Hi, the customer's release app for our line 4 runs only on their locked phone. The operator there wears wet gloves, so he can't tap it, and we may not install anything on it. I want a small desktop gantry robot that hears a spoken command and then taps, swipes and types on the real phone, home button included. We need one this year, for this line only. Our own model shop builds it, which means one technician and no money for moulds or dies. Keep bought parts and material under 250 euros, without the phone.

The phone is 138 x 67 x 7 mm with 9.5 mm corners and weighs up to 0.18 kg. The screen is 104 x 58.5 mm, in the middle. The home button sits 60.5 mm below the middle and wants a firm 3 N. The camera ring stands 0.7 mm out of the back, and the volume keys are on the left edge. The smallest keys in the app are 6 mm wide, so please hit within 1 mm. Move at 200 mm/s both ways. It has to stand 7 N back from the stylus, and 13 N along either direction if something jams.

There's 300 x 300 mm of bench for the mechanism, travel included; boards and microphone can lie next to it. It gets carried between two benches, so 2.5 kg at most. Motors and stylus run on 12 V, 30 W at most. The room is damp in summer and dry in winter, and I want no grease near the phone. The phone comes out every evening to charge, with one screwdriver. I need a stop switch on the machine, and if the power goes, the stylus must leave the glass by itself.

---

**Getting over a whole phone on 300 mm of bench**

The stylus has to cover 58.5 mm across the phone. Along it, the home button lies 60.5 mm below the middle and the screen ends 52 mm above, so that is 112.5 mm. I plan for about 82 x 120 mm.

A table that moves both ways keeps the stylus still, but a 170 x 180 mm table would sweep 252 x 300 mm and use up the bench depth before anything stands beside it. A bridge that travels over a fixed phone fits, but one motor then has to push the bridge, the carriage and the other motor. I split the axes. The table carries the phone crosswise, and a carriage runs lengthwise on a fixed bridge. Neither motor has to move the other, and the table motor's leads never flex.

The bridge needs 194 mm clear: a 72 mm carriage, 120.3 mm of travel and 1.7 mm of end gaps. With towers 30 and 36 mm deep that makes 260 mm, on a 250 x 270 mm base. At its left limit the table overhangs the base by 10.5 mm.

The base is 9 mm plywood. Aluminium of that size would weigh 250 x 270 x 9 mm x 2.7 g/cm³ = 1.64 kg against about 0.4 kg, and would take the machine past 2.5 kg.

**Two cheap slides and two good rods**

The price aim decides the table's guide. Two ball drawer slides, 110 mm apart, are rated at 10 kg, far more than the phone needs, and cost much less than profile rails. I pay for it in side play that I can't calculate. Along the slides the stylus always presses at the same place, and the ball rows span it over the whole travel. The home button lies 14.5 mm outside the near slide, but even 7 N there lifts the far one by only 7 x 14.5 / 110 = 0.9 N, less than the weight on it.

The carriage needs better guidance because the stylus hangs beside it. Between bushes on rods 25 mm apart there are 13 mm, and the solenoid's frame is 15 mm wide, so it goes outside, 44 mm from the rods' midline. A 7 N push then loads the near rod with 7 x (44 + 12.5) / 25 = 15.8 N upward and the other with 8.8 N downward. On 6 mm steel rods, taken as freely supported, the tip rises about 0.5 mm at mid-span and 0.15 mm at the home button. Full force is needed only at the button, so 6 mm will do.

Two plastic bushes run on the more heavily loaded rod and one on the other. The single one can shift 0.5 mm sideways before it is clamped, so the distance between the rods needn't be exact.

Ball bushes of the same size would need a film of lubricant; these run dry. Without oil, plain steel rods would rust in the damp, so the rods are stainless. The rack pulls 22 mm from the axis of the more loaded rod, whose bushes are 38 mm apart. At an assumed friction of 0.2 the skew takes 2 x 0.2 x 22 / 38 = 0.23 of the drive, so the carriage shouldn't jam.

The rods sit 18 mm deep in blind reamed bores in the tower caps. Splitting each bore between cap and tower would join two printed halves and put the clamping force over the table motor's pocket. With closed bores, the cap screws pull down beside the pocket.

**Driving without grease**

At 200 mm/s a 2 mm pitch screw would turn at 6000 rpm, which is no speed for a small stepper. A belt would do, but needs an idler and a tensioner on each axis. I choose racks: blue nylon against acetal pinions, which run dry.

The pinion has 30 teeth of module 1. On the carriage this puts the motor 0.85 mm above the carriage's top; with 28 teeth it would sit 0.15 mm inside it. One turn moves 94.2 mm, so 200 mm/s is 127 rpm.

The motors are NEMA 17, 34 mm long, driven at 1 A. They give 0.10 N m running and 0.20 N m peak, which on a 15 mm radius is 6.7 and 13 N. Bringing about 0.5 kg of table and phone to speed within 10 mm takes 0.5 x 0.2² / (2 x 0.01) = 1 N. The rest is for friction.

Nylon grows by up to 0.8% in room air, or 1.6 mm between the bridge rack's screws. Each rack is therefore tight at one end. At the other its screw clamps a brass sleeve, and the rack slides under the head.

The bridge rack lies on a 10 x 3 mm aluminium bar. At 13 N the teeth press down with 4.7 N. A bare nylon rack, 3.75 mm thick under its teeth and clamped at both ends, would sag about 2.3 mm over 194 mm at a modulus of 2000 MPa, more than the 2 mm tooth engagement. The bar alone sags 0.12 mm.

**A tap that lets go**

A small servo with a cam could press the stylus, but it would stay where it stood when the power fails. A push solenoid with a return spring lifts off by itself. The spring gives 0.058 N/mm x 5.5 mm = 0.32 N at rest, against about 0.11 N of moving weight.

The tip hangs 2.5 mm over the glass, and the stroke is 3.5 mm. At 9 ohms the coil takes 16 W on 12 V. It gets that only to pull in and on the home button, and is chopped to 1.6 W while the tip is held down. The conductive rubber tip is grounded through ferrule, plunger, collar and spring, so no wire flexes at each tap. Slots in the solenoid's bracket set the tip's height by 1.5 mm each way.

**Holding the phone**

The phone lies against a fence on two sides, under two small lips at the far end. A clamp with a rubber pad presses it there from the opposite corner. The clamp's two screws go into a tapped stainless plate that stays under the table, because daily use would wear out threads in plastic. A 1 mm recess clears the camera ring. The fence also stands back 1 mm along the volume keys, whose height and place must still be measured on the phone.

**Making one**

With no moulds, the towers, caps, carriage, motor housing and holders are printed in ABS. The far tower prints on its motor wall with the pocket open upward, and the shelves for the cable ties have one side at 45 degrees, which prints without support. Most screws in the prints go into heat-set inserts or nuts. Base and table are each routed in one set-up, so their holes share a datum. The pinions, collar, ferrule and sleeves are turned; the teeth of pinions and racks are then milled with form cutters, the pinions on a dividing head.

The motors' pilot bores set the tooth mesh. A print that comes out wrong is shimmed under the tower, the housing or the rack.

**Wires, assembly and service**

One 4.5 mm bundle carries the carriage's seven wires in a free loop, tied at both ends. The driver board and a single-board computer lie behind the base, and no two of the board's seven sockets are alike. The computer and the USB microphone have their own 5 V supply.

Slides go on the base first, then the finished table, then the towers on dowels. The carriage is threaded on its rods with a cap at each end and lowered in as a unit. Bar, rack, motor housing and stylus follow. Table and carriage each have a home switch, and three taught points tie the steps to the screen.

**Check against the brief**

- Reach: met. Travel is 82.3 x 120.3 mm, with 0.8 mm to spare beyond the home button's centre.
- Bench: met, 261 x 270 mm with travel.
- Mass: met on an estimate of 1.95 kg.
- Phone of 0.18 kg: met. With the table it makes about 0.5 kg, on slides rated at 10 kg.
- 200 mm/s: to be tested. The motors have force to spare on calculation, but the friction of the slides and bushes is unknown.
- Within 1 mm: to be tested. The play of the slides and bushes is unknown, and a swollen rack shifts the far end of the screen, 113 mm from the home position, by about 0.9 mm, so the points must be taught again with the seasons. There are no encoders; lost steps show only at the next homing, so the controller must home and compare its count before the tap that confirms a release.
- 3 N on the button: to be tested. The coil gives 3.1 N at mid-stroke, less about 0.5 N of spring, and pulls harder near the end, where the button is.
- 7 N at the stylus: to be tested on the printed carriage. The more loaded rod sees at most 15.8 x 194 / 4 / 21.2 = 36 MPa against a yield of about 200 MPa, and the bracket 7 x 18.5 / 40 = 3 MPa against about 30 MPa for printed ABS.
- 13 N along the axes: the teeth see about 6 MPa; the mesh under that load is to be tested.
- 12 V: met. 30 W: to be tested; the coil's pulse leaves 14 W for the rest.
- Damp and dry air: to be tested. The racks have room to grow by 0.8%, but very damp air may swell them more, and the plywood may warp. The racks' slots must be sized for the dampest summer air, and the plywood sealed.
- No grease near the phone: missed in part. The gears and the carriage's bushes run dry, but the steel ball slides under the table need a thin film of lubricant. Before release they must give way to plastic-lined slides that run dry. Their height, screw holes and end stops have to be worked out with the table, and their friction and play tested with the motor's 6.7 N. The model still has the steel ball slides.
- One screwdriver: met, two screws.
- Stop switch: met, a rocker in the near tower that cuts motors and coil.
- Stylus off the glass without power: to be tested. On the glass the spring pulls with 0.058 x 8 = 0.46 N against 0.11 N of weight, but the plunger's friction and leftover magnetism are unknown.
- Speech beside the line: to be tested.
- 250 euros: not costed. Printed parts and plywood serve it, but the dry slides cost more than drawer slides. All bought parts and material have to be priced, with those slides, before anything is ordered.
- One machine, no moulds or dies: met.

design.py (build123d, millimetres) builds the pieces and their assembly, and ends with product, the parts list, where each made piece names the folder of its shop programs. Its other words: bodies: what moves as one, the first standing still; joins: how the copies of a body hold; joints: a tree, each at 0 in the pose drawn; holds_by: the pair that keeps a setting, or hand, or load; stops: copies that meet at the end of a range; couples: gears, screws, belts and cables; followers: pushed along until they touch; springs: their two ends; cables: drawn only; order: each copy with the way it comes from, and how far; show: about six seconds of the product at work; beside: lies by the product; in_place: wound, tied or threaded where it sits; carries: the load of its use; yearly: how many are made in a year; spec: the ratings, loads, sizes and flows of such a product; drives: what moves each axis; tools: tool points with their payload. Part 1 of 3:

FILE: design.py
"""Voice-commanded smartphone tapping robot: a phone table on drawer slides (X) under a bridge
that carries a motor carriage (Y) with a solenoid stylus (Z)."""
import math

from build123d import *


# Fasteners
M3, M3_CLEAR, M3_HEAD_ROOM, M3_HEAD_H, M3_SINK = 3, 3.4, 6, 2.4, 6.8
PAN_HEADS = {1.7: (3.2, 1.4), 2.5: (5, 2.1), 3: (5.6, M3_HEAD_H)}
SOCKET_HEAD_D, SOCKET_HEAD_H, SOCKET_KEY = 5.5, 3, 2.5  # ISO 4762 M3
NUT_AF, NUT_H, NUT_POCKET_AF = 5.5, 2.4, 5.7  # ISO 4032 M3
THIN_NUT_H = 1.5  # ISO 4035 M3
LOCK_NUT_H, LOCK_RING_D, NUT_FLANGE_D, NUT_FLANGE_T = 4.5, 5.2, 8, 0.8  # flanged M3 lock nuts
WASHER_D, WASHER_T = 7, 0.5  # captive on its screw, ISO 10644 M3
INSERT_D, INSERT_L, INSERT_HOLE_L = 4, 5, 7  # heat-set inserts
DOWEL_D, DOWEL_L, DOWEL_GLUED, DOWEL_SLIP, DOWEL_PITCH = 3, 12, 3.1, 3.2, 32  # ISO 2338
LEAD_IN = 0.4

# What slots let the fitter set, each way
TIP_SET, HOME_SET = 1.5, 1.5

# Base
BASE_W, BASE_L, BASE_T = 250, 270, 9
FOOT_D, FOOT_H, FOOT_INSET = 16, 5, 22
BASE_Z = FOOT_H + BASE_T
RECESS_D, RECESS_H = 11, 3  # for heads and nuts on the underside
WIRE_HOLE = 10  # a two-way plug passes

# Gearing: module 1, 20 degrees
MODULE, TEETH, PRESSURE, BACKLASH = 1, 30, 20, 0.15
PITCH, PITCH_R = math.pi * MODULE, MODULE * TEETH / 2
RACK_W, RACK_H, RACK_END, RACK_LAND = 9, 6, 5, 9
RACK_SWELL, RACK_SHRINK = 1.6, 0.4  # nylon grows by up to 0.8% in room air, and shrinks in the cold
SLEEVE_D, SLEEVE_BORE, SLEEVE_PLAY = 4.4, 3.2, 0.2  # a sleeve keeps the tight screw off the rack's sliding end
RACK_FLOOR, RACK_SLOT_W = RACK_H - M3_HEAD_H, SLEEVE_D + SLEEVE_PLAY
SLEEVE_HOLE = 4.5
BRIDGE_SLEEVE_L = RACK_FLOOR + SLEEVE_PLAY
PINION_W, HUB_D, HUB_L, HUB_SCREW_L = 6.5, 17, 8.5, 8
PINION_L = HUB_L + PINION_W
PINION_BORE_L, PINION_PILOT_D, PINION_PILOT_L = 12.5, 4.8, 13.2

# Stepper motors, NEMA 17
MOTOR_S, MOTOR_L, MOTOR_PITCH, MOTOR_THREAD_L = 42.3, 34, 31, 4.5
MOTOR_FRONT, MOTOR_REAR, MOTOR_CORNER = 8, 9, 4.5
PILOT_D, PILOT_H = 22, 2
SHAFT_D, SHAFT_L, SHAFT_FLAT, FLAT_L = 5, 15, 2, 11  # a short shaft, which ends inside the pinion
OUTLET_BACK, OUTLET_W, OUTLET_T, OUTLET_L = 29.5, 7, 6, 3  # the leads' grommet
MOTOR_POCKET, MOTOR_WALL, PILOT_BORE = 42.8, 2, 22.2

# Drawer slides
SLIDE_W, SLIDE_H, SLIDE_T = 25, 10, 1
SLIDE_L = 180
CHANNEL_H, CHANNEL_LIP, TAB_W = 8.5, 2.7, 18
SPARE_SLOT_X, SPARE_SLOT = 25, (8, 4)
RUNNER_L, RUNNER_W, RUNNER_H, RUNNER_THREAD_L, RUNNER_NOSE = 168, 19.2, 7, 3, 4
CAGE_L, CAGE_T, BALL_D, BALL_Z, BALL_PITCH = 120, 0.6, 3, 5.2, 8
BALL_Y, RACE_R = SLIDE_W / 2 - SLIDE_T - BALL_D / 2, BALL_D / 2 + 0.03
SLIDE_END_X, SLIDE_PITCH, SLIDE_HOLES = 118, 110, (40, 160)
CAGE_END_XS = (101, 88)  # the ball cages lie out of step, and run half as far as the table
CAGE_HOLE_X, CAGE_WINDOW = 10, (19, 40)
RUNNER_HOLES = (20.5, 70.5)  # under the phone

# Table
TABLE_W, TABLE_L, TABLE_T = 170, 180, 6
TABLE_X, TABLE_Y = 1.5, -6
TABLE_UNDER = BASE_Z + SLIDE_H
TABLE_Z, TABLE_EDGE_X = TABLE_UNDER + TABLE_T, TABLE_X + TABLE_W / 2
TABLE_RACK_L, TABLE_RACK_Y = TABLE_W, TABLE_Y + (TABLE_L - RACK_W) / 2
RACK_SEAT = 0.5  # a rebate that lines the rack up and keeps the plywood's tolerance out of the mesh
TABLE_RACK_Z = TABLE_Z - RACK_SEAT
TABLE_SLEEVE_L = BRIDGE_SLEEVE_L + TABLE_T - RACK_SEAT
HOME_PLAY = 0.2  # homing ends this far from the hard stop
X_STOP = SLIDE_END_X - SLIDE_T - TABLE_EDGE_X  # the runners meet the slides' end tabs
X_RANGE = (-52, X_STOP - HOME_PLAY)

# Phone and its holder; the holder's sizes count from the middle of the phone
PHONE_W, PHONE_L, PHONE_T, PHONE_R, PHONE_EDGE = 67, 138, 7, 9.5, 3
SCREEN_W, SCREEN_L, SCREEN_T, BUTTON_D, BUTTON_Y = 58.5, 104, 0.6, 11, -60.5
PHONE_X, PHONE_Y, PHONE_PLAY = 42, -15, 0.2
POCKET_X, POCKET_Y = PHONE_W / 2, PHONE_L / 2  # the phone lies against both walls of the fence
LENS_AT, LENS_D, LENS_H, LENS_ROOM_D, LENS_ROOM_H = (22, 61), 7.5, 0.7, 16, 1  # its back camera, and the table's recess
PHONE_JACK_X, PHONE_PORT = -20, (8.5, 2.6)
HOLDER_T, FENCE_H, FENCE_WALL, FENCE_END_WALL = 2, 6.4, 5, 8
FENCE_LEFT, FENCE_RIGHT, FENCE_NEAR, FENCE_FAR, FENCE_HORN = -49, 33, -68, 87, 64.5
LIP_SPANS, LIP_ROOT, LIP_REACH, LIP_H = ((-27, -16), (16, 27)), 5.4, 1.5, 8.6
SIDE_KEYS, SIDE_KEY_ROOM = (12, 56), 1  # the wall stands back from the phone's volume keys
FENCE_HOLES = [(-44.5, -63), (-44.5, 1.5), (-44.5, 82), (29, 82)]
CLAMP_X, CLAMP_Y, CLAMP_S, CLAMP_BLOCK, CLAMP_H = 23, -58.5, 21, 13.5, 8.8
CLAMP_HOLES = [(28, -75.7), (40.2, -63.5)]
NUT_PLATE_S, NUT_PLATE_T = 20, 3
CLAMP_PLAY, PAD_D, PAD_H, PAD_SQUEEZE = 0.6, 6, 3, 0.6  # a rubber pad in the clamp presses the phone into the fence

# Bridge
BRIDGE_X, NEAR_Y, FAR_Y = -22, -113, 114
TOWER_W, COLUMN_W, NEAR_D, FAR_D = 66, 46, 30, 36
TOWER_FOOT_T, TOWER_HEAD_T, TOWER_H, TOWER_INSET = 2.4, 7, 63, 5
CAP_T = 7
TONGUE_W, TONGUE_H, TONGUE_PLAY = 37, 6, 0.2  # under each cap, round the rods' bores
HOLLOW_WALL, HOLLOW_H = 3, 44  # the near tower is open on its inner side
LEAD_WAY_W, LEAD_WAY_D = 10, 10
ROD_D, ROD_PITCH, ROD_CHAMFER = 6, 25, 0.5
ROD_L, ROD_END_PLAY, ROD_DRILL, ROD_DRILL_OVER = 230, 0.1, 5.8, 0.5
BAR_W, BAR_T = 10, 3
NEAR_FACE, FAR_FACE = NEAR_Y + NEAR_D / 2, FAR_Y - FAR_D / 2
BAR_L = FAR_FACE + FAR_D - NEAR_FACE + NEAR_D
BRIDGE_Y = FAR_FACE + FAR_D - BAR_L / 2
ROD_Z = BASE_Z + TOWER_H
ROD_BORE_L = (ROD_L - FAR_FACE + NEAR_FACE) / 2 - ROD_CHAMFER + ROD_END_PLAY
CAP_Z = ROD_Z + CAP_T
BAR_X = BRIDGE_X + TOWER_W / 2 - TOWER_INSET
BRIDGE_RACK_L = FAR_FACE - NEAR_FACE + 2 * (TOWER_INSET + RACK_END)
BRIDGE_RACK_Y = (NEAR_FACE + FAR_FACE) / 2
X_MOTOR_Z = TABLE_RACK_Z + RACK_H - MODULE + PITCH_R
Y_MOTOR_Z = CAP_Z + BAR_T + RACK_H - MODULE + PITCH_R
X_HUB_GAP, Y_HUB_GAP = 5, 4  # motor face to hub

# Carriage; its sizes count from the middle between the rods' axes
CARRIAGE_Y = 14.5
CARRIAGE_L, CARRIAGE_H, CARRIAGE_LEFT, CARRIAGE_STEP, CARRIAGE_RIGHT = 72, 16, -30, 20.5, 28.5
Y_STOP = NEAR_FACE + CARRIAGE_L / 2 - CARRIAGE_Y  # the carriage meets the near tower
Y_RANGE = (Y_STOP + HOME_PLAY, 44)
LEDGE_Z, CHANNEL_TOP = 5.5, 3.8
ROD_WAY_D = 7
BUSH_D, BUSH_L, BUSH_PLAY, BUSH_FLOAT = 12, 19, 0.4, 0.5  # dry plastic bushes of LM6UU size
BUSHES = [(ROD_PITCH / 2, -19), (ROD_PITCH / 2, 19), (-ROD_PITCH / 2, 0)]
KEEPER_W, KEEPER_L, KEEPER_T, KEEPER_R, KEEPER_GAP = 40, 58, 2, 3, 0.3
KEEPER_FLOOR = KEEPER_GAP - BUSH_D / 2
KEEPER_HOLES = [(0, -14), (0, 14)]
EYE_PITCH, EYE_BLOCK, EYE_D, EYE_Z = 32, (3, 6, 4), 2, -3.4  # two eyes under the keeper carry the ground wire
HOUSING_W, HOUSING_H, HOUSING_FACE, FLANGE_T, FLANGE_PITCH = 46, 46, 13, 3, 62
HOUSING_HOLES = [(x, s * FLANGE_PITCH / 2) for x in (-25, -1) for s in (-1, 1)]
KEY_X, KEY_L, KEY_W, KEY_H, KEY_PLAY = -13, 12, 3, 1, 0.2  # a key under each flange
CARRIAGE_TOP = ROD_Z + CARRIAGE_H / 2

# Stylus
STYLUS_X, STYLUS_Y, TIP_GAP, STROKE, BUTTON_PUSH = 22, 0, 2.5, 3.5, 0.5
SOLENOID_Z, SOLENOID_H, SOLENOID_W, SOLENOID_T = 48, 25, 15, 1.5
SOLENOID_BACK, SOLENOID_FRONT, COIL_D = 9, 6.5, 14
SOLENOID_HOLES = (5, 20)  # M3
PLUNGER_D, PLUNGER_TOP = 7, 36
POLE_H, PUSH_ROD_OUT = 6, 6
COLLAR_D, COLLAR_H, COLLAR_SCREW, COLLAR_SCREW_L, COLLAR_SCREW_Z = 13, 7, 2, 5, 4.7
SPRING_SEAT_D, SPRING_SEAT_H = 8.6, 2.5
SPRING_D, SPRING_WIRE, SPRING_COILS, SPRING_FREE = 8, 0.3, 3, 12
SPRING_L = PLUNGER_TOP - COLLAR_H + SPRING_SEAT_H - SOLENOID_H
FERRULE_D, FERRULE_L, FERRULE_NECK_D, FERRULE_NECK_L = 7, 4.5, 5, 3
BARB_D, BARB_NOSE_D, BARB_L, BARB_LAND = 5.6, 4.6, 1.5, 0.3
TIP_D = 7
TIP_BORE, TIP_EDGE = 4.8, 0.8
TIP_Z = TABLE_Z + PHONE_T + TIP_GAP
BRACKET_W, BRACKET_T, BRACKET_BOTTOM, BRACKET_KNEE, BRACKET_TOP = 17, 5, 43, 58, 80
WING_SPAN, WING_H, WING_T, BRACKET_PITCH = 37, 12, 4, 28
BRACKET_SEAT, BRACKET_PLAY, BRACKET_GRIP = 25.5, 0.2, 4.5
TAG_RING, TAG_HOLE, TAG_T, TAG_W, TAG_REACH, TAG_EYE = 5.5, 3.2, 0.3, 3, 10.5, 1.4  # M3 solder tag

# Home switches
SWITCH_L, SWITCH_H, SWITCH_T, SWITCH_BELOW, SWITCH_PITCH = 12.8, 6.5, 5.8, 1.5, 6.5
SWITCH_HOLE, SWITCH_SCREW, SWITCH_PILOT, SWITCH_PIN_PITCH, SWITCH_PIN_L = 2, 1.7, 1.3, 5.08, 3.5
LEVER_HINGE, LEVER_L, LEVER_W, LEVER_SLOPE = (-5.4, 5.3), 10.8, 3.2, 12.5
SWITCH_PRESSED = 6  # the lever's height at the hard stop: it switches at 6.4 and may go down to 5.8
SLED_W, SLED_H, SLED_BACK, SLED_FRONT, SLED_SCREW_Y = 14, 7, -11, 4, -6.5
SWITCH_POCKET_W, SWITCH_POCKET_H, SLED_SLOT_L = 14.6, 15, 24
DOG_W, DOG_H, DOG_FACE, DOG_ARM_T, DOG_ARM_L, DOG_ROOF, DOG_NUT_WAY = 10, 8.4, -8, 5, 22, 3.4, 10
DOG_PEG_X, DOG_PEG_D, DOG_PEG_H, X_SWITCH_SIDE = 10, 3, 4, 13.5
Y_SWITCH_Y = NEAR_FACE - SWITCH_PRESSED

# Stop switch: a 21 x 15 snap-in rocker in the near tower's left wall
ROCKER_RIM, ROCKER_BODY, ROCKER_CUT, ROCKER_PANEL = (21, 15, 2), (18.9, 12.7, 12.5), (19.4, 13), 1.6
ROCKER_L, ROCKER_W, ROCKER_TILT, ROCKER_Z = 16.6, 11, 10, 26
ROCKER_TAB, ROCKER_TAB_XS = (0.8, 4.8, 7.5), (0, 7)

# Wires, and the two shelves that the carriage bundle is tied to
WIRE_D, BUNDLE_D, SUPPLY_D, UNDER_BASE = 1.3, 4.5, 3.5, 2.5
TIE_W, TIE_T, TIE_HEAD, TIE_SLOT = 2.5, 1, (5, 4.7, 3.6), (2, 3.5)
SHELF_T, SHELF_RIM = 3, 6
TOWER_TIE = (-33, 10, 46)  # the bundle's axis, from the far tower's origin
HOUSING_TIE = (-MOTOR_WALL - OUTLET_BACK, 29.5, Y_MOTOR_Z - CARRIAGE_TOP - (LEAD_WAY_W - BUNDLE_D) / 2)  # from the housing's

# Boards and plugs
PCB_T, SPACER_H, SPACER_AF, BOARD_SCREW, BOARD_HOLE = 1.6, 6, 5, 2.5, 2.7
DRIVER_W, DRIVER_L, DRIVER_INSET, DRIVER_R, DRIVER_X, DRIVER_Y = 38, 72, 3.5, 2, -28, 176
JST = {"XH": (2.5, 2.45, 5.75, 7, 10), "PH": (2, 1.95, 4.5, 6, 8)}  # pitch, end, width, socket height, plug height
SOCKETS = {  # series, ways, x, y and turn on the driver board; XH carries 12 V, PH signals, and no two are alike
    "Supply": ("XH", 2, 6.5, 31, 0), "Stop lead": ("XH", 3, 9, 23.8, 0), "Table motor": ("XH", 4, 4.6, -31.5, 180), "Carriage": ("XH", 7, -6.5, -23.5, 0),
    "Table home": ("PH", 2, -7, -31, 0), "Carriage home": ("PH", 3, 11.5, -23.5, 0), "Host": ("PH", 4, 14.8, 8, 90)}
PI_W, PI_L, PI_X, PI_Y = 85, 56, -48.5, 207  # Raspberry Pi model B outline, from its power corner
PI_HOLES = [(x, y) for x in (3.5, 61.5) for y in (3.5, 52.5)]
PI_PORT_X, PI_USB_YS, PI_USB_ZS, PI_LAN_Y = 87, (29, 47), (4, 12), 10.25
PI_POWER_X, PI_HDMI_X, PI_AUDIO_X, PI_AUDIO_Z, PI_LAMP = 10.6, 32, 53.5, 3, (61.5, 8.5)
PI_HEADER, HEADER_PITCH, HEADER_PIN, HEADER_BASE, JUMPER_H = (32.5, 52.5), 2.54, 0.64, 2.5, 14
PLUG_GRIP = 0.04  # what a plug's contact springs give
USB_A, MICRO_USB, JACK_D, BARREL_D, BARREL_L = (12, 4.5), (6.8, 1.8), 3.5, 5.5, 9.5
INLET_X, INLET_Y, INLET_D, INLET_L = -27, 241, 11, 14
USB_PLUG_L, LOGIC_PLUG_L, AUDIO_PLUG_L, RELIEF_L, ELBOW_Z, ELBOW_L = 40, 26, 14, 9, 19, 22

# Microphone
MIC_X, MIC_Y, NECK_D, MIC_HEAD_D, MIC_HEAD_L = -183, 38, 5.5, 16, 42
MIC_OUTLINE = [(0, -79), (14, -76), (25, -61), (39, -32), (42, -10), (36, 13), (20, 29), (0, 33)]
MIC_SKIRT = [(0, 1, 1), (6, 0.99, 0.99), (13, 0.88, 0.9), (18, 0.62, 0.68)]  # height, share of width and length
MIC_SPINE = [(8, 0.62, 0.93), (17, 0.55, 0.8), (23, 0.42, 0.55), (26, 0.24, 0.28)]
NECK_PATH = [(0, 0, 30), (-1, -5, 62), (-7, -20, 100), (-18, -38, 130), (-32, -59, 150), (-47, -79, 160)]
MIC_AIM, MIC_LAMP = (-0.72, -0.64, 0.26), (0, -34, 22)

UP = (Align.CENTER, Align.CENTER, Align.MIN)
DOWN = (Align.CENTER, Align.CENTER, Align.MAX)
FLIP = Rot(180, 0, 0)


def square(x, y, width, length):
    """The corners of a hole pattern, left ones first."""
    return [(x + i * width / 2, y + j * length / 2) for i in (-1, 1) for j in (-1, 1)]


def tower_holes(x, y, depth):
    return square(x, y, TOWER_W - 2 * TOWER_INSET, depth - 2 * TOWER_INSET)


def rack_holes(length):
    return [-length / 2 + RACK_END, length / 2 - RACK_END]


def rack_gaps(length):
    """An odd number of tooth gaps, so that one lies in the middle."""
    return 2 * int((length / 2 - RACK_LAND) / PITCH - 0.5) + 1


# Places that several pieces share
SLIDE_YS = (TABLE_Y - SLIDE_PITCH / 2, TABLE_Y + SLIDE_PITCH / 2)
SLIDE_BOLTS = [(SLIDE_END_X - x, y) for y in SLIDE_YS for x in SLIDE_HOLES]
RUNNER_BOLTS = [(TABLE_EDGE_X - x, y) for y in SLIDE_YS for x in RUNNER_HOLES]
NEAR_BOLTS, FAR_BOLTS = tower_holes(BRIDGE_X, NEAR_Y, NEAR_D), tower_holes(BRIDGE_X, FAR_Y, FAR_D)
TOWER_BOLTS = NEAR_BOLTS + FAR_BOLTS
TOWER_DOWELS = [(BRIDGE_X + s * DOWEL_PITCH / 2, y) for y in (NEAR_Y, FAR_Y) for s in (-1, 1)]
FENCE_BOLTS = [(PHONE_X + x, PHONE_Y + y) for x, y in FENCE_HOLES]
CLAMP_BOLTS = [(PHONE_X + x, PHONE_Y + y) for x, y in CLAMP_HOLES]
NUT_PLATE = tuple((a + b) / 2 for a, b in zip(*CLAMP_BOLTS))
NUT_PLATE_BOLTS = [NUT_PLATE, (CLAMP_BOLTS[0][0], CLAMP_BOLTS[1][1])]  # under the clamp and the phone
NUT_PLATE_HOLES = [(x - NUT_PLATE[0], y - NUT_PLATE[1]) for x, y in CLAMP_BOLTS + NUT_PLATE_BOLTS]
DOG_BOLT = FENCE_BOLTS[1]
DOG_PEG = (DOG_BOLT[0] + DOG_PEG_X, DOG_BOLT[1])
HOLDER_BOLTS = [p for p in FENCE_BOLTS if p != DOG_BOLT]
LENS_ROOM = (PHONE_X + LENS_AT[0], PHONE_Y + LENS_AT[1])
RUNNER_SINKS = [LENS_ROOM_H if math.dist(p, LENS_ROOM) < LENS_ROOM_D / 2 else 0 for p in RUNNER_BOLTS]  # one screw lies in that recess
PAD_SEAT = Plane((POCKET_X - PHONE_R - CLAMP_X, PHONE_R - POCKET_Y - CLAMP_Y, PHONE_T / 2), x_dir=(1, 1, 0),
                 z_dir=(1, -1, 0)).offset(PHONE_R + PAD_H - PAD_SQUEEZE)  # in the clamp, across the phone's corner
TABLE_RACK_BOLTS = [(TABLE_X + x, TABLE_RACK_Y) for x in rack_holes(TABLE_RACK_L)]
BAR_HOLES = [y - BRIDGE_Y for _, y in NEAR_BOLTS[2:] + FAR_BOLTS[2:]]
BRACKET_INSERTS = [Pos(BRACKET_SEAT, STYLUS_Y - CARRIAGE_Y + s * BRACKET_PITCH / 2, BRACKET_TOP - WING_H / 2 - ROD_Z) * Rot(0, 90, 0)
                   for s in (-1, 1)]  # in the carriage
MOTOR_HOLES = square(0, 0, MOTOR_PITCH, MOTOR_PITCH)
DRIVER_HOLES = square(0, 0, DRIVER_W - 2 * DRIVER_INSET, DRIVER_L - 2 * DRIVER_INSET)
X_SWITCH = (DOG_BOLT[0] + X_STOP + DOG_FACE + SWITCH_PRESSED, DOG_BOLT[1] + X_SWITCH_SIDE)
X_SWITCH_PILOTS = [(X_SWITCH[0], X_SWITCH[1] + s * SWITCH_PITCH / 2) for s in (-1, 1)]
WIRE_HOLES = [(X_SWITCH[0], X_SWITCH[1] + 18), (BRIDGE_X, Y_SWITCH_Y + SLED_SCREW_Y)]


def span(u0, u1, v0, v1, mode=Mode.ADD):
    """A rectangle of the open sketch, by its edges."""
    with Locations(((u0 + u1) / 2, (v0 + v1) / 2)):
        Rectangle(abs(u1 - u0), abs(v1 - v0), mode=mode)


# ---------------------------------------------------------------- wooden plates
def make_base():
    with BuildPart() as base:
        with BuildSketch():
            Rectangle(BASE_W, BASE_L)
        extrude(amount=BASE_T)
        with Locations(*[Pos(x, y) * FLIP for x, y in TOWER_BOLTS + SLIDE_BOLTS]):
            CounterBoreHole(M3_CLEAR / 2, RECESS_D / 2, RECESS_H)
        with Locations(*X_SWITCH_PILOTS):
            Hole(SWITCH_PILOT / 2)
        with Locations(*TOWER_DOWELS):
            Hole(DOWEL_GLUED / 2)
        with Locations(*WIRE_HOLES):
            Hole(WIRE_HOLE / 2)
    return base.part


def on_table(points):
    return [(x - TABLE_X, y - TABLE_Y) for x, y in points]


def make_table():
    with BuildPart() as table:
        with BuildSketch():
            Rectangle(TABLE_W, TABLE_L)
        extrude(amount=-TABLE_T)
        with BuildSketch():
            span(-TABLE_W / 2, TABLE_W / 2, TABLE_L / 2 - RACK_W, TABLE_L / 2)
        extrude(amount=-RACK_SEAT, mode=Mode.SUBTRACT)
        with Locations(*on_table([LENS_ROOM])):
            Hole(LENS_ROOM_D / 2, LENS_ROOM_H)
        with Locations(*on_table(FENCE_BOLTS + CLAMP_BOLTS + TABLE_RACK_BOLTS[1:])):
            Hole(M3_CLEAR / 2)
        with Locations(*on_table(TABLE_RACK_BOLTS[:1])):
            Hole(SLEEVE_HOLE / 2)
        with BuildSketch():
            with Locations(*on_table([DOG_PEG])):
                SlotCenterToCenter(2 * HOME_SET, M3_CLEAR)  # for the home dog's peg
        extrude(amount=-TABLE_T, mode=Mode.SUBTRACT)
        with Locations(*[(x, y, -sink) for (x, y), sink in zip(on_table(RUNNER_BOLTS), RUNNER_SINKS)], *on_table(NUT_PLATE_BOLTS)):
            CounterSinkHole(M3_CLEAR / 2, M3_SINK / 2, counter_sink_angle=90)  # ISO 10642 M3
    return table.part


# ---------------------------------------------------------------- bridge
def tower_body(depth, notch_from):
    """Foot, column and head, with dowel, bolt and insert holes, and the notch for the cap's tongue."""
    with BuildPart() as tower:
        with BuildSketch(Plane.XZ):
            span(-TOWER_W / 2, TOWER_W / 2, 0, TOWER_FOOT_T)
            span(-COLUMN_W / 2, COLUMN_W / 2, 0, TOWER_H)
            span(-TOWER_W / 2, TOWER_W / 2, TOWER_H - TOWER_HEAD_T, TOWER_H)
        extrude(amount=depth / 2, both=True)
        with BuildSketch(Plane.XY.offset(TOWER_H)):
            span(-TONGUE_W / 2 - TONGUE_PLAY, TONGUE_W / 2 + TONGUE_PLAY, notch_from, depth / 2)
        extrude(amount=-TONGUE_H - TONGUE_PLAY, mode=Mode.SUBTRACT)
        with Locations(*tower_holes(0, 0, depth)):
            Hole(M3_CLEAR / 2)
        with Locations(*[(x, y, TOWER_H) for x, y in tower_holes(0, 0, depth)]):
            Hole(INSERT_D / 2, TOWER_HEAD_T)
        with Locations(*[Pos(s * DOWEL_PITCH / 2, 0) * FLIP for s in (-1, 1)]):
            CounterSinkHole(DOWEL_SLIP / 2, DOWEL_SLIP / 2 + LEAD_IN, DOWEL_L - BASE_T + 1, 90)
    return tower.part


def make_near_tower():
    inner, floor = NEAR_D / 2, TOWER_H - SWITCH_POCKET_H
    with BuildPart() as tower:
        add(tower_body(NEAR_D, HOLLOW_WALL - inner))
        with BuildSketch(Plane.XY.offset(HOLLOW_WALL)):
            span(HOLLOW_WALL - COLUMN_W / 2, COLUMN_W / 2 - HOLLOW_WALL, HOLLOW_WALL - inner, inner)
        extrude(amount=HOLLOW_H - HOLLOW_WALL, mode=Mode.SUBTRACT)
        with BuildSketch(Plane.XY.offset(floor)):
            span(-SWITCH_POCKET_W / 2, SWITCH_POCKET_W / 2, HOLLOW_WALL - inner, inner)
        extrude(amount=SWITCH_POCKET_H, mode=Mode.SUBTRACT)  # the switch sled slides in from the inner side
        with BuildSketch(Plane.XY.offset(floor)):
            with Locations((0, inner)):
                SlotOverall(2 * SLED_SLOT_L, M3_CLEAR, rotation=90)
        extrude(amount=HOLLOW_H - floor, mode=Mode.SUBTRACT)  # for its screw and wires
        with Locations((0, WIRE_HOLES[1][1] - NEAR_Y)):
            Cylinder(WIRE_HOLE / 2, HOLLOW_WALL, align=UP, mode=Mode.SUBTRACT)  # for the wires, and a key on that screw
        wall = Plane.YZ.offset(-COLUMN_W / 2).shift_origin((-COLUMN_W / 2, 0, ROCKER_Z))
        with BuildSketch(wall):
            Rectangle(*ROCKER_CUT, rotation=90)
        extrude(amount=HOLLOW_WALL, mode=Mode.SUBTRACT)
        with BuildSketch(wall.offset(ROCKER_PANEL)):
            span(-ROCKER_CUT[1] / 2, inner, -ROCKER_CUT[0] / 2 - 2, ROCKER_CUT[0] / 2 + 2)
        extrude(amount=HOLLOW_WALL, mode=Mode.SUBTRACT)  # the wall is thinner where the stop switch snaps behind it
    return tower.part


def make_far_tower():
    axis, (x, y, _), wall = X_MOTOR_Z - BASE_Z, TOWER_TIE, -COLUMN_W / 2
    edge = x - BUNDLE_D / 2
    front = Plane.XZ.offset(FAR_D / 2).shift_origin((0, -FAR_D / 2, axis))
    with BuildPart() as tower:
        add(tower_body(FAR_D, -FAR_D / 2))
        add(motor_room().moved(front.location), mode=Mode.SUBTRACT)
        with BuildSketch(Plane.XY.offset(TOWER_FOOT_T)):
            span(-LEAD_WAY_W / 2, LEAD_WAY_W / 2, FAR_D / 2 - LEAD_WAY_D, FAR_D / 2)
        extrude(amount=axis, mode=Mode.SUBTRACT)
        add(tie_shelf(TOWER_TIE, (edge, y + SHELF_RIM), (edge, y - SHELF_RIM), (wall, y - SHELF_RIM + edge - wall), (wall, y + SHELF_RIM)))
    return tower.part


def tie_shelf(tie, *corners):
    """The bundle lies along its edge, and a cable tie goes through the slot and round both; the 45 degree side prints without support."""
    x, y, z = tie
    with BuildPart() as shelf:
        with BuildSketch(Plane.XY.offset(z - BUNDLE_D / 2)):
            Polygon(*corners, align=None)
            with Locations((x + (BUNDLE_D + TIE_SLOT[0]) / 2, y)):
                Rectangle(*TIE_SLOT, mode=Mode.SUBTRACT)
        extrude(amount=-SHELF_T)
    return shelf.part


def motor_room():
    """What a wall with its outer face on z = 0 gives up to a NEMA 17 motor; the pilot's bore fixes the pinion's height over its rack."""
    with BuildPart() as room:
        with BuildSketch(Plane.XY.offset(-MOTOR_WALL)):
            RectangleRounded(MOTOR_POCKET, MOTOR_POCKET, 2)
        extrude(amount=-MOTOR_L)
        with BuildSketch():
            Circle(PILOT_BORE / 2)
            with Locations(*MOTOR_HOLES):
                Circle(M3_CLEAR / 2)
        extrude(amount=-MOTOR_WALL)
        with Locations((0, 0, -MOTOR_WALL)):
            Cone(PILOT_BORE / 2 + LEAD_IN, PILOT_BORE / 2, LEAD_IN, align=UP)
    return room.part


def tower_cap(depth, tongue_l, facing):
    """Origin on the rods' level. The cap lies flat on its tower and holds the rods' ends in blind bores, which open toward facing * y."""
    with BuildPart() as cap:
        Box(TOWER_W, depth, CAP_T, align=UP)
        chamfer(cap.edges().group_by(Axis.Z)[-1], LEAD_IN)
        with Locations((0, facing * (depth - tongue_l) / 2)):
            Box(TONGUE_W, tongue_l, TONGUE_H, align=DOWN)
        chamfer(cap.edges().filter_by(Axis.Y).group_by(Axis.Z)[0], 2 * LEAD_IN)
        with Locations(*[Plane((s * ROD_PITCH / 2, facing * depth / 2, 0), z_dir=(0, facing, 0)) for s in (-1, 1)]):
            Hole(ROD_DRILL / 2, ROD_BORE_L + ROD_DRILL_OVER)
            with Locations((0, 0, -ROD_BORE_L - ROD_DRILL_OVER)):
                Cone(0, ROD_DRILL / 2, 0.3 * ROD_DRILL, align=DOWN, mode=Mode.SUBTRACT)
            CounterSinkHole(ROD_D / 2, ROD_D / 2 + LEAD_IN, ROD_BORE_L, 90)  # H7, a push fit on the h6 rods
        with Locations(*tower_holes(0, 0, depth)):
            Hole(M3_CLEAR / 2)
    return cap.part


def make_near_cap():
    with BuildPart() as cap:
        add(tower_cap(NEAR_D, NEAR_D - HOLLOW_WALL - TONGUE_PLAY, 1))
        Box(SWITCH_POCKET_W, NEAR_D, TONGUE_H, align=DOWN, mode=Mode.SUBTRACT)  # room for the home switch
    return cap.part


def make_far_cap():
    return tower_cap(FAR_D, FAR_D, -1)


def make_guide_rod():
    with BuildPart() as rod:
        Cylinder(ROD_D / 2, ROD_L)  # h6 for the plain bushes
        chamfer(rod.edges().filter_by(GeomType.CIRCLE), ROD_CHAMFER)
    return rod.part


def make_rack_bar():
    with BuildPart() as bar:
        Box(BAR_L, BAR_W, BAR_T, align=UP)
        with Locations(*[(x, 0) for x in BAR_HOLES]):
            Hole(M3_CLEAR / 2)
    return bar.part


# ---------------------------------------------------------------- racks and pinion
def rack(length):
    flank = math.tan(math.radians(PRESSURE))
    mouth, root, floor = PITCH / 4 + MODULE * flank, PITCH / 4 - 1.25 * MODULE * flank, RACK_H - 2.25 * MODULE
    with BuildPart() as bar:
        Box(length, RACK_W, RACK_H, align=UP)
        with BuildSketch(Plane.XZ):
            with GridLocations(PITCH, 0, rack_gaps(length), 1):
                Polygon((-root, floor), (root, floor), (mouth, RACK_H), (-mouth, RACK_H), align=None)
        extrude(amount=RACK_W, both=True, mode=Mode.SUBTRACT)
        free, fixed = rack_holes(length)
        with Locations((fixed, 0, RACK_H)):
            CounterBoreHole(M3_CLEAR / 2, M3_HEAD_ROOM / 2, M3_HEAD_H)
        for width, depth in ((M3_HEAD_ROOM, M3_HEAD_H), (RACK_SLOT_W, RACK_H)):  # this end slides on its sleeve as the rack swells
            with BuildSketch(Plane.XY.offset(RACK_H)):
                with Locations((free + (RACK_SWELL - RACK_SHRINK) / 2, 0)):
                    SlotCenterToCenter(RACK_SWELL + RACK_SHRINK, width)
            extrude(amount=-depth, mode=Mode.SUBTRACT)
    return bar.part


def make_bridge_rack():
    return rack(BRIDGE_RACK_L)


def make_table_rack():
    return rack(TABLE_RACK_L)


def rack_sleeve(length):
    with BuildPart() as sleeve:
        Cylinder(SLEEVE_D / 2, length, align=UP)
        Hole(SLEEVE_BORE / 2)
    return sleeve.part


def make_bridge_rack_sleeve():
    """It stands on the rack bar."""
    return rack_sleeve(BRIDGE_SLEEVE_L)


def make_table_rack_sleeve():
    """It goes through the table and stands on the nut."""
    return rack_sleeve(TABLE_SLEEVE_L)


def flank_point(radius, side):
    """A point on the involute flank of the tooth that lies on +x."""
    pressure = math.radians(PRESSURE)
    roll = math.acos(min(PITCH_R * math.cos(pressure) / radius, 1))
    angle = (PITCH / 2 - BACKLASH) / (2 * PITCH_R) + math.tan(pressure) - pressure - math.tan(roll) + roll
    return radius * math.cos(angle), side * radius * math.sin(angle)


def make_pinion():
    root, tip, start = PITCH_R - 1.25 * MODULE, PITCH_R + MODULE, PITCH_R * math.cos(math.radians(PRESSURE))
    radii = [start + (tip - start) * k / 4 for k in range(5)]
    with BuildSketch() as tooth:
        with BuildLine():
            for side in (-1, 1):
                Line((0, 0), flank_point(start, side))
                Spline(*[flank_point(r, side) for r in radii])
            ThreePointArc(flank_point(tip, -1), (tip, 0), flank_point(tip, 1))
        make_face()
    with BuildPart() as pinion:
        Cylinder(HUB_D / 2, HUB_L, align=UP)
        with BuildSketch(Plane.XY.offset(HUB_L)):
            Circle(root)
            with PolarLocations(0, TEETH):
                add(tooth.sketch)
        extrude(amount=PINION_W)
        Cylinder(PINION_PILOT_D / 2, PINION_PILOT_L, align=UP, mode=Mode.SUBTRACT)
        Cylinder(SHAFT_D / 2, PINION_BORE_L, align=UP, mode=Mode.SUBTRACT)  # H7 for the NEMA 17 shaft
        chamfer(pinion.edges().group_by(Axis.Z)[0], LEAD_IN)
        for plane in (Plane.YZ, Plane.ZX):  # two M3 hub screws; the one on +y bears on the shaft's flat
            with Locations(Pos(0, 0, HUB_L / 2) * plane.location):
                Cylinder(M3 / 2, HUB_D, align=UP, mode=Mode.SUBTRACT)
    return pinion.part


# ---------------------------------------------------------------- carriage
def housing_keys(play):  # they square the motor housing on the carriage; their sloping ends lead it in
    with BuildPart() as keys:
        with BuildSketch(*[Plane.XZ.offset(s * FLANGE_PITCH / 2) for s in (-1, 1)]):
            with Locations((KEY_X, -(KEY_H + play) / 2)):
                Trapezoid(KEY_L + 2 * play, KEY_H + play, 45, rotation=180)
        extrude(amount=KEY_W / 2 + play, both=True)
    return keys.part


def make_carriage():
    top, seat = CARRIAGE_H / 2, BUSH_D + BUSH_PLAY
    with BuildPart() as carriage:
        with BuildSketch(Plane.XZ):
            span(CARRIAGE_LEFT, CARRIAGE_STEP, -top, top)
            span(CARRIAGE_STEP, CARRIAGE_RIGHT, -top, LEDGE_Z)  # this ledge passes under the rack bar
            for x in (-ROD_PITCH / 2, ROD_PITCH / 2):
                span(x - seat / 2, x + seat / 2, -top, CHANNEL_TOP, Mode.SUBTRACT)
        extrude(amount=CARRIAGE_L / 2, both=True)
        chamfer(carriage.edges().filter_by(Axis.Y).group_by(Axis.Z)[0], LEAD_IN)
        with BuildSketch(Plane.XZ):  # a bulkhead between the two bushes shuts the channel where the stylus hangs
            with Locations((ROD_PITCH / 2, 0)):
                Rectangle(seat, CARRIAGE_H)
                Circle(ROD_WAY_D / 2, mode=Mode.SUBTRACT)
        extrude(amount=BUSHES[1][1] - (BUSH_L + BUSH_PLAY) / 2, both=True)
        with Locations(*BUSHES[:2]):
            Cylinder(BUSH_D / 2, BUSH_L + BUSH_PLAY, rotation=(90, 0, 0), mode=Mode.SUBTRACT)
        with BuildSketch(Plane.XZ):  # the single bush finds its rod sideways before it is clamped
            with Locations((BUSHES[2][0], 0)):
                SlotCenterToCenter(2 * BUSH_FLOAT, BUSH_D)
                Rectangle(BUSH_D + 2 * BUSH_FLOAT, top, align=(Align.CENTER, Align.MAX))
        extrude(amount=(BUSH_L + BUSH_PLAY) / 2, both=True, mode=Mode.SUBTRACT)
        with BuildSketch(Plane.YZ.offset(BRACKET_SEAT)):  # an upright way for the stylus bracket
            with Locations((STYLUS_Y - CARRIAGE_Y, 0)):
                Rectangle(WING_SPAN + 2 * BRACKET_PLAY, CARRIAGE_H)
        extrude(amount=CARRIAGE_RIGHT - BRACKET_SEAT, mode=Mode.SUBTRACT)
        with Locations(*[(x, y, top) for x, y in HOUSING_HOLES], *BRACKET_INSERTS):
            Cylinder(INSERT_D / 2, INSERT_HOLE_L, align=DOWN, mode=Mode.SUBTRACT)
        add(housing_keys(KEY_PLAY).moved(Pos(0, 0, top)), mode=Mode.SUBTRACT)
        with BuildSketch(Plane.XY.offset(KEEPER_FLOOR)):
            RectangleRounded(KEEPER_W + 2 * BUSH_PLAY, KEEPER_L + 2 * BUSH_PLAY, KEEPER_R)
        extrude(amount=-top, mode=Mode.SUBTRACT)  # the keeper's recess
        with Locations(*[(x, y, KEEPER_FLOOR) for x, y in KEEPER_HOLES]):
            Cylinder(INSERT_D / 2, INSERT_HOLE_L, align=UP, mode=Mode.SUBTRACT)
    return carriage.part


def make_bush_keeper():  # its screws spring it against the bushes and clamp them in their seats
    with BuildPart() as keeper:
        with BuildSketch():
            RectangleRounded(KEEPER_W, KEEPER_L, KEEPER_R)
        extrude(amount=-KEEPER_T)
        chamfer(keeper.edges().group_by(Axis.Z)[-1], LEAD_IN)
        with Locations(*KEEPER_HOLES):
            Hole(M3_CLEAR / 2)
        with Locations((0, 0, -KEEPER_T)), GridLocations(EYE_PITCH, 0, 2, 1):
            Box(*EYE_BLOCK, align=DOWN)
        with Locations((0, 0, EYE_Z)):
            Cylinder(EYE_D / 2, KEEPER_W, rotation=(0, 90, 0), mode=Mode.SUBTRACT)
    return keeper.part


def make_motor_housing():
    """Origin on the carriage's top, under the face that the shaft leaves; open behind the motor and below it."""
    axis, back = Y_MOTOR_Z - CARRIAGE_TOP, -MOTOR_WALL - MOTOR_L
    edge, rim, wall, end = HOUSING_TIE[0] - BUNDLE_D / 2, HOUSING_TIE[0] + SHELF_RIM, HOUSING_W / 2, HOUSING_TIE[1] + SHELF_RIM
    with BuildPart() as housing:
        with BuildSketch():
            span(back, 0, -HOUSING_W / 2, HOUSING_W / 2)
        extrude(amount=HOUSING_H)
        fillet(housing.edges().filter_by(Axis.X).group_by(Axis.Z)[-1], 1)
        with BuildSketch():
            span(CARRIAGE_LEFT - HOUSING_FACE, 0, -CARRIAGE_L / 2, CARRIAGE_L / 2)
        extrude(amount=FLANGE_T)
        add(housing_keys(0).moved(Pos(-HOUSING_FACE, 0)))
        add(motor_room().moved(Pos(0, 0, axis) * Plane.YZ.location), mode=Mode.SUBTRACT)
        with BuildSketch():
            span(CARRIAGE_LEFT - HOUSING_FACE, -MOTOR_WALL, -MOTOR_POCKET / 2, MOTOR_POCKET / 2)
        extrude(amount=axis, mode=Mode.SUBTRACT)
        with BuildSketch(Plane.XY.offset(axis)):
            span(back, back + LEAD_WAY_D, 0, HOUSING_W / 2)
        extrude(amount=LEAD_WAY_W / 2, both=True, mode=Mode.SUBTRACT)
        add(tie_shelf(HOUSING_TIE, (edge, end), (edge, wall), (rim + end - wall, wall), (rim, end)))
        with Locations(*[(x - HOUSING_FACE, y) for x, y in HOUSING_HOLES]):
            Hole(M3_CLEAR / 2)
    return housing.part


# ---------------------------------------------------------------- stylus
def make_stylus_bracket():
    """Origin on the top edge of the face that carries the solenoid."""
    back = BRIDGE_X + BRACKET_SEAT - STYLUS_X + SOLENOID_BACK
    holes, room = [(0, SOLENOID_Z + z - BRACKET_TOP) for z in SOLENOID_HOLES], M3_HEAD_ROOM / 2 + BRACKET_PLAY
    with BuildPart() as bracket:
        with BuildSketch(Plane.XZ):
            span(-BRACKET_T, 0, BRACKET_BOTTOM - BRACKET_TOP, 0)
            span(back, 0, BRACKET_KNEE - BRACKET_TOP, 0)
        extrude(amount=BRACKET_W / 2, both=True)
        with BuildSketch(Plane.YZ.offset(back)):  # two wings, slotted to set the tip's gap from the open side
            with Locations((0, -WING_H / 2)):
                Rectangle(WING_SPAN, WING_H)
                with GridLocations(BRACKET_PITCH, 0, 2, 1):
                    SlotCenterToCenter(2 * TIP_SET, M3_CLEAR, rotation=90, mode=Mode.SUBTRACT)
        extrude(amount=WING_T)
        with Locations(*[Pos(back, y, z) * Rot(0, -90, 0) for y, z in holes]):
            CounterBoreHole(M3_CLEAR / 2, room, -back - BRACKET_GRIP)
        with BuildSketch(Plane.YZ.offset(TAG_T - BRACKET_GRIP)):  # the solder tag's bed
            with Locations(holes[0]):
                Circle(room)
                Rectangle(BRACKET_W, TAG_W + 2 * BRACKET_PLAY, align=(Align.MIN, Align.CENTER))
        extrude(amount=-BRACKET_T, mode=Mode.SUBTRACT)
    return bracket.part


def make_plunger_collar():
    with BuildPart() as collar:
        Cylinder(COLLAR_D / 2, COLLAR_H, align=UP)
        Hole(PLUNGER_D / 2)
        Cylinder(SPRING_SEAT_D / 2, SPRING_SEAT_H, align=UP, mode=Mode.SUBTRACT)
        with Locations(Pos(0, 0, COLLAR_SCREW_Z) * Plane.YZ.location):
            Cylinder(COLLAR_SCREW / 2, COLLAR_D, align=UP, mode=Mode.SUBTRACT)
    return collar.part


def make_return_spring():
    with BuildPart() as spring:
        Cylinder(SPRING_D / 2, SPRING_L, align=UP)
        Hole(SPRING_D / 2 - SPRING_WIRE)
    return spring.part


def make_tip_ferrule():  # the rubber tip is stretched over its barb
    with BuildPart() as ferrule:
        Cylinder(FERRULE_D / 2, FERRULE_L - FERRULE_NECK_L, align=DOWN)
        Cylinder(FERRULE_NECK_D / 2, FERRULE_L - BARB_L, align=DOWN)
        with Locations((0, 0, BARB_L - FERRULE_L)):
            Cylinder(BARB_D / 2, BARB_LAND, align=DOWN)
        with Locations((0, 0, -FERRULE_L)):
            Cone(BARB_NOSE_D / 2, BARB_D / 2, BARB_L - BARB_LAND, align=UP)
        Hole(M3 / 2)
    return ferrule.part


# ---------------------------------------------------------------- phone holder
def make_phone_fence():
    wall_far = POCKET_Y + FENCE_END_WALL
    with BuildPart() as fence:
        with BuildSketch():
            span(FENCE_LEFT, -POCKET_X, FENCE_NEAR, FENCE_FAR)
            span(FENCE_LEFT, FENCE_RIGHT, POCKET_Y, FENCE_FAR)
            span(POCKET_X - PHONE_R, FENCE_RIGHT, FENCE_HORN, POCKET_Y)  # the flange runs round the phone's far right corner
            RectangleRounded(PHONE_W, PHONE_L, PHONE_R, mode=Mode.SUBTRACT)
        extrude(amount=HOLDER_T)
        with BuildSketch():
            span(-POCKET_X - FENCE_WALL, -POCKET_X, FENCE_NEAR, wall_far)
            span(-POCKET_X, LIP_SPANS[1][1], POCKET_Y, wall_far)
        extrude(amount=FENCE_H)
        corner = fence.edges().filter_by(Axis.Z).sort_by_distance((-POCKET_X, POCKET_Y, FENCE_H / 2))[0]
        fillet(corner, 6)
        for left, right in LIP_SPANS:  # two lips hook over the phone's rounded top edge
            with BuildSketch(Plane.YZ.offset(left)):
                Polygon((POCKET_Y, LIP_ROOT), (wall_far, LIP_ROOT), (wall_far, LIP_H), (POCKET_Y - LIP_REACH, LIP_H),
                        (POCKET_Y - LIP_REACH, LIP_ROOT + LIP_REACH), align=None)
            extrude(amount=right - left)
        with BuildSketch():
            span(-POCKET_X - SIDE_KEY_ROOM, -POCKET_X, *SIDE_KEYS)
        extrude(amount=FENCE_H, mode=Mode.SUBTRACT)
        with Locations(*FENCE_HOLES):
            Hole(M3_CLEAR / 2)
    return fence.part


def make_corner_clamp():
    """Origin under the corner of its roof that lies over the phone."""
    with BuildPart() as clamp:
        with BuildSketch() as block:
            span(0, CLAMP_BLOCK, -CLAMP_BLOCK, 0)
            fillet(block.vertices(), 2)
        extrude(amount=CLAMP_H)
        with BuildSketch():
            span(0, CLAMP_S, -CLAMP_S, 0)
        extrude(amount=HOLDER_T)
        with BuildSketch():
            with Locations((-CLAMP_X, -CLAMP_Y)):
                RectangleRounded(PHONE_W + 2 * CLAMP_PLAY, PHONE_L + 2 * CLAMP_PLAY, PHONE_R + CLAMP_PLAY)
        extrude(amount=PHONE_T + PHONE_PLAY, mode=Mode.SUBTRACT)
        with BuildSketch(PAD_SEAT):
            Rectangle(PAD_D + 2 * PHONE_PLAY, PHONE_T + 2 * PHONE_PLAY)
        extrude(amount=-PAD_H, mode=Mode.SUBTRACT)
        with Locations(*[(x - CLAMP_X, y - CLAMP_Y) for x, y in CLAMP_HOLES]):
            Hole(M3_CLEAR / 2)
    return clamp.part


def make_nut_plate():  # it stays under the table and takes the clamp's screws, so that a screwdriver alone changes the phone
    with BuildPart() as plate:
        Box(NUT_PLATE_S, NUT_PLATE_S, NUT_PLATE_T, align=UP)
        with Locations(*NUT_PLATE_HOLES):
            Hole(M3 / 2)
    return plate.part


def make_home_dog():  # under the table, it presses the home switch
    with BuildPart() as dog:
        with BuildSketch() as plan:
            span(DOG_FACE - DOG_ARM_T, DOG_PEG_X + DOG_PEG_D, -DOG_W / 2, DOG_W / 2)
            span(DOG_FACE - DOG_ARM_T, DOG_FACE, 0, DOG_ARM_L)
            fillet(plan.vertices(), 1)
        extrude(amount=-DOG_H)
        with Locations((DOG_PEG_X, 0)):
            Cylinder(DOG_PEG_D / 2, DOG_PEG_H, align=UP)  # the peg keeps it from turning
        chamfer(dog.edges().group_by(Axis.Z)[-1], LEAD_IN)
        with BuildSketch():
            SlotCenterToCenter(2 * HOME_SET, M3_CLEAR)
        extrude(amount=-DOG_ROOF, mode=Mode.SUBTRACT)
        with BuildSketch(Plane.XY.offset(-DOG_ROOF)):
            Rectangle(DOG_NUT_WAY, NUT_POCKET_AF)
        extrude(amount=-DOG_H, mode=Mode.SUBTRACT)
    return dog.part


def make_switch_sled():  # it carries the carriage's home switch in the near tower
    with BuildPart() as sled:
        with BuildSketch() as plan:
            span(-SLED_W / 2, SLED_W / 2, SLED_BACK, SLED_FRONT)
            chamfer(plan.vertices(), 1)
        extrude(amount=-SLED_H)
        with GridLocations(SWITCH_PITCH, 0, 2, 1):
            Hole(SWITCH_PILOT / 2)
        with Locations((0, SLED_SCREW_Y)):
            Hole(INSERT_D / 2)
    return sled.part


def make_driver_board():
    with BuildPart() as board:
        with BuildSketch():
            RectangleRounded(DRIVER_W, DRIVER_L, DRIVER_R)
        extrude(amount=PCB_T)
        with Locations(*DRIVER_HOLES):
            Hole(BOARD_HOLE / 2)
    return board.part


# ---------------------------------------------------------------- bought: motors, bearings, solenoid, switches
def motor_slice(top, length):
    with BuildPart() as block:
        with Locations((0, 0, top)):
            Box(MOTOR_S, MOTOR_S, length, align=DOWN)
        chamfer(block.edges().filter_by(Axis.Z), MOTOR_CORNER)
        Hole(SHAFT_D / 2 + 0.03)
    return block.part


def make_stepper_end_caps():
    with BuildPart() as caps:
        add(motor_slice(0, MOTOR_FRONT))
        add(motor_slice(MOTOR_REAR - MOTOR_L, MOTOR_REAR))
        Cylinder(PILOT_D / 2, PILOT_H, align=UP)
        Hole(SHAFT_D / 2 + 0.03)
        with Locations(*MOTOR_HOLES):
            Hole(M3 / 2, MOTOR_THREAD_L)
        with Locations((0, -(MOTOR_S + OUTLET_L) / 2, -OUTLET_BACK)):
            Box(OUTLET_W, OUTLET_L, OUTLET_T)
    return caps.part


def make_stepper_stator():
    with BuildPart() as stator:
        add(motor_slice(-MOTOR_FRONT, MOTOR_L - MOTOR_FRONT - MOTOR_REAR))
        Hole(PILOT_D / 2 + 0.2)
    return stator.part

def make_stepper_rotor():
    with BuildPart() as rotor:
        with Locations((0, 0, SHAFT_L)):
            Cylinder(SHAFT_D / 2, SHAFT_L + MOTOR_L - 1, align=DOWN)
        chamfer(rotor.edges().group_by(Axis.Z)[-1], 0.3)
        with Locations((0, 0, -MOTOR_FRONT - 0.1)):
            Cylinder(PILOT_D / 2, MOTOR_L - MOTOR_FRONT - MOTOR_REAR - 0.2, align=DOWN)
        with Locations((0, SHAFT_FLAT + SHAFT_D / 2, SHAFT_L)):
            Box(SHAFT_D, SHAFT_D, FLAT_L, align=DOWN, mode=Mode.SUBTRACT)
    return rotor.part


def make_plain_bush():
    with BuildPart() as bush:
        with BuildSketch(Plane.XZ):
            span(ROD_D / 2 + 0.02, BUSH_D / 2, -BUSH_L / 2, BUSH_L / 2)
            with Locations((BUSH_D / 2, -6.2), (BUSH_D / 2, 6.2)):
                Rectangle(0.5, 1.1, mode=Mode.SUBTRACT)  # ring grooves
        revolve(axis=Axis.Z)
    return bush.part


def make_slide_channel():
    with BuildPart() as rail:
        with BuildSketch(Plane.YZ):
            with Locations((0, CHANNEL_H / 2)):
                RectangleRounded(SLIDE_W, CHANNEL_H, 2)
                RectangleRounded(SLIDE_W - 2 * SLIDE_T, CHANNEL_H - 2 * SLIDE_T, 1, mode=Mode.SUBTRACT)
            span(CHANNEL_LIP - SLIDE_W / 2, SLIDE_W / 2 - CHANNEL_LIP, BALL_Z, CHANNEL_H, Mode.SUBTRACT)
        extrude(amount=-SLIDE_L)
        with Locations((-SLIDE_T / 2, 0)):
            Box(SLIDE_T, TAB_W, CHANNEL_H - SLIDE_T, align=UP)  # end stop
        with Locations(*[(-x, 0) for x in SLIDE_HOLES]):
            Hole(M3_CLEAR / 2)
        with BuildSketch():
            with Locations((-SPARE_SLOT_X, 0)):
                SlotOverall(*SPARE_SLOT)
        extrude(amount=SLIDE_T, mode=Mode.SUBTRACT)
    return rail.part


def make_slide_cage():
    floor, ridge = SLIDE_T + 0.4, SLIDE_T + M3_HEAD_H + 0.3
    with BuildPart() as cage:
        with BuildSketch(Plane.YZ):
            span(-BALL_Y, BALL_Y, floor, floor + CAGE_T)
            span(-4.5, 4.5, floor, ridge + CAGE_T)  # the ridge clears the screw heads
            span(CAGE_T - 4.5, 4.5 - CAGE_T, floor, ridge, Mode.SUBTRACT)
            for y in (-BALL_Y, BALL_Y):
                span(y - CAGE_T / 2, y + CAGE_T / 2, floor, BALL_Z + 1.9)
        extrude(amount=-CAGE_L)
        with Locations((-CAGE_L / 2, 0, BALL_Z)), GridLocations(BALL_PITCH, 2 * BALL_Y, CAGE_L // BALL_PITCH, 2):
            Sphere(BALL_D / 2, rotation=(90, 0, 0))
        with BuildSketch():  # the slide's screws pass through these
            with Locations((-CAGE_HOLE_X, 0)):
                Circle(M3_HEAD_ROOM / 2)
            span(-CAGE_WINDOW[0], -CAGE_WINDOW[1], -3.5, 3.5)
        extrude(amount=BALL_Z, mode=Mode.SUBTRACT)
    return cage.part


def make_slide_runner():
    races = [(s * BALL_Y, BALL_Z - SLIDE_H) for s in (-1, 1)]
    with BuildSketch() as hollow:
        span(SLIDE_T - RUNNER_W / 2, RUNNER_W / 2 - SLIDE_T, -RUNNER_H, -SLIDE_T)
        with Locations(*races):
            Circle(RACE_R + SLIDE_T, mode=Mode.SUBTRACT)
    with BuildPart() as rail:
        with BuildSketch(Plane.YZ) as section:
            span(-RUNNER_W / 2, RUNNER_W / 2, -RUNNER_H, 0)
            fillet(section.vertices().group_by(Axis.Y)[-1], SLIDE_T)
            add(hollow.sketch, mode=Mode.SUBTRACT)
            with Locations(*races):
                Circle(RACE_R, mode=Mode.SUBTRACT)
        extrude(amount=-RUNNER_L)
        with Locations(*[Pos(0, y, z) * Rot(0, 90, 0) for y, z in races]):  # the races flare, to run onto the balls
            Cone(RACE_R - 0.1, RACE_R + LEAD_IN, RUNNER_NOSE, align=DOWN, mode=Mode.SUBTRACT)
        with Locations(*[(-x, 0) for x in RUNNER_HOLES]):
            Cylinder(2.4, RUNNER_THREAD_L, align=DOWN)  # drawn and tapped collars
            Hole(M3 / 2)
        with Locations(*[(SLIDE_END_X - x - TABLE_EDGE_X, 0) for x in SLIDE_HOLES]):
            Hole(4)  # for the screwdriver
    return rail.part


def make_solenoid_frame():
    with BuildPart() as frame:
        with BuildSketch(Plane.XZ) as section:
            span(-SOLENOID_BACK, SOLENOID_FRONT, 0, SOLENOID_H)
            fillet(section.vertices().group_by(Axis.X)[0], SOLENOID_T)
            span(SOLENOID_T - SOLENOID_BACK, SOLENOID_FRONT, SOLENOID_T, SOLENOID_H - SOLENOID_T, Mode.SUBTRACT)
        extrude(amount=SOLENOID_W / 2, both=True)
        Cylinder(PLUNGER_D / 2 + 0.05, POLE_H, align=UP)  # fixed pole, the plunger's lower stop
        Hole(M3 / 2 + 0.1)
        with Locations((0, 0, POLE_H)):
            Cylinder(PLUNGER_D / 2 + 0.05, SOLENOID_H, align=UP, mode=Mode.SUBTRACT)
        with Locations(*[Pos(-SOLENOID_BACK, 0, z) * Plane.YZ.location for z in SOLENOID_HOLES]):
            Cylinder(M3 / 2, SOLENOID_T, align=UP, mode=Mode.SUBTRACT)
    return frame.part


def make_solenoid_coil():
    with BuildPart() as coil:
        with BuildSketch(Plane.XZ) as section:
            span(PLUNGER_D / 2 + 0.05, COIL_D / 2, SOLENOID_T, SOLENOID_H - SOLENOID_T)
            fillet(section.vertices().group_by(Axis.X)[-1], 0.6)
        revolve(axis=Axis.Z)
    return coil.part


def make_solenoid_plunger():
    with BuildPart() as plunger:
        with BuildSketch(Plane.XZ):
            span(0, M3 / 2, -PUSH_ROD_OUT, PLUNGER_TOP)
            span(0, PLUNGER_D / 2, POLE_H + STROKE, PLUNGER_TOP)
        revolve(axis=Axis.Z)
        chamfer(plunger.edges().filter_by(GeomType.CIRCLE).group_by(Axis.Z)[-1], 0.3)
    return plunger.part


def make_stylus_tip():
    height = SOLENOID_Z - THIN_NUT_H - FERRULE_L + FERRULE_NECK_L - TIP_Z
    with BuildPart() as tip:
        Cylinder(TIP_D / 2, height, align=UP)
        fillet(tip.edges().group_by(Axis.Z)[0], TIP_EDGE)
        with Locations((0, 0, height)):
            Hole(TIP_BORE / 2, FERRULE_NECK_L)
    return tip.part


def make_switch_case():
    with BuildPart() as case:
        with BuildSketch():
            span(-SWITCH_L / 2, SWITCH_L / 2, -SWITCH_BELOW, SWITCH_H - SWITCH_BELOW)
        extrude(amount=SWITCH_T)
        chamfer(case.edges().filter_by(Axis.Z), 0.4)
        with GridLocations(SWITCH_PITCH, 0, 2, 1):
            Hole(SWITCH_HOLE / 2)
        with Locations((*LEVER_HINGE, SWITCH_T / 2)):
            Cylinder(0.65, LEVER_W + 0.2, mode=Mode.SUBTRACT)
        with Locations(*[(k * SWITCH_PIN_PITCH, -SWITCH_BELOW - SWITCH_PIN_L / 2, SWITCH_T / 2) for k in (-1, 0, 1)]):
            Box(0.5, SWITCH_PIN_L, 1.2)
    return case.part


def make_switch_lever():
    with BuildPart() as lever:
        with Locations(Pos(*LEVER_HINGE, SWITCH_T / 2) * Rot(0, 0, LEVER_SLOPE)):
            Cylinder(0.6, LEVER_W)
            Box(LEVER_L, 0.3, LEVER_W, align=(Align.MIN, Align.CENTER, Align.CENTER))
    return lever.part


# ---------------------------------------------------------------- bought: fasteners
def pan_screw(d, length, point=0.0):
    head_d, head_h = PAN_HEADS[d]
    with BuildPart() as screw:
        Cylinder(head_d / 2, head_h, align=UP)
        fillet(screw.edges().group_by(Axis.Z)[-1], head_h * 0.55)
        Cylinder(d / 2, length - point, align=DOWN)
        if point:
            with Locations((0, 0, -length)):
                Cone(0.2, d / 2, point, align=UP)
        with Locations(Pos(0, 0, head_h), Pos(0, 0, head_h) * Rot(0, 0, 90)):
            Box(d, d / 4, head_h * 0.6, align=DOWN, mode=Mode.SUBTRACT)  # cross recess
    return screw.part
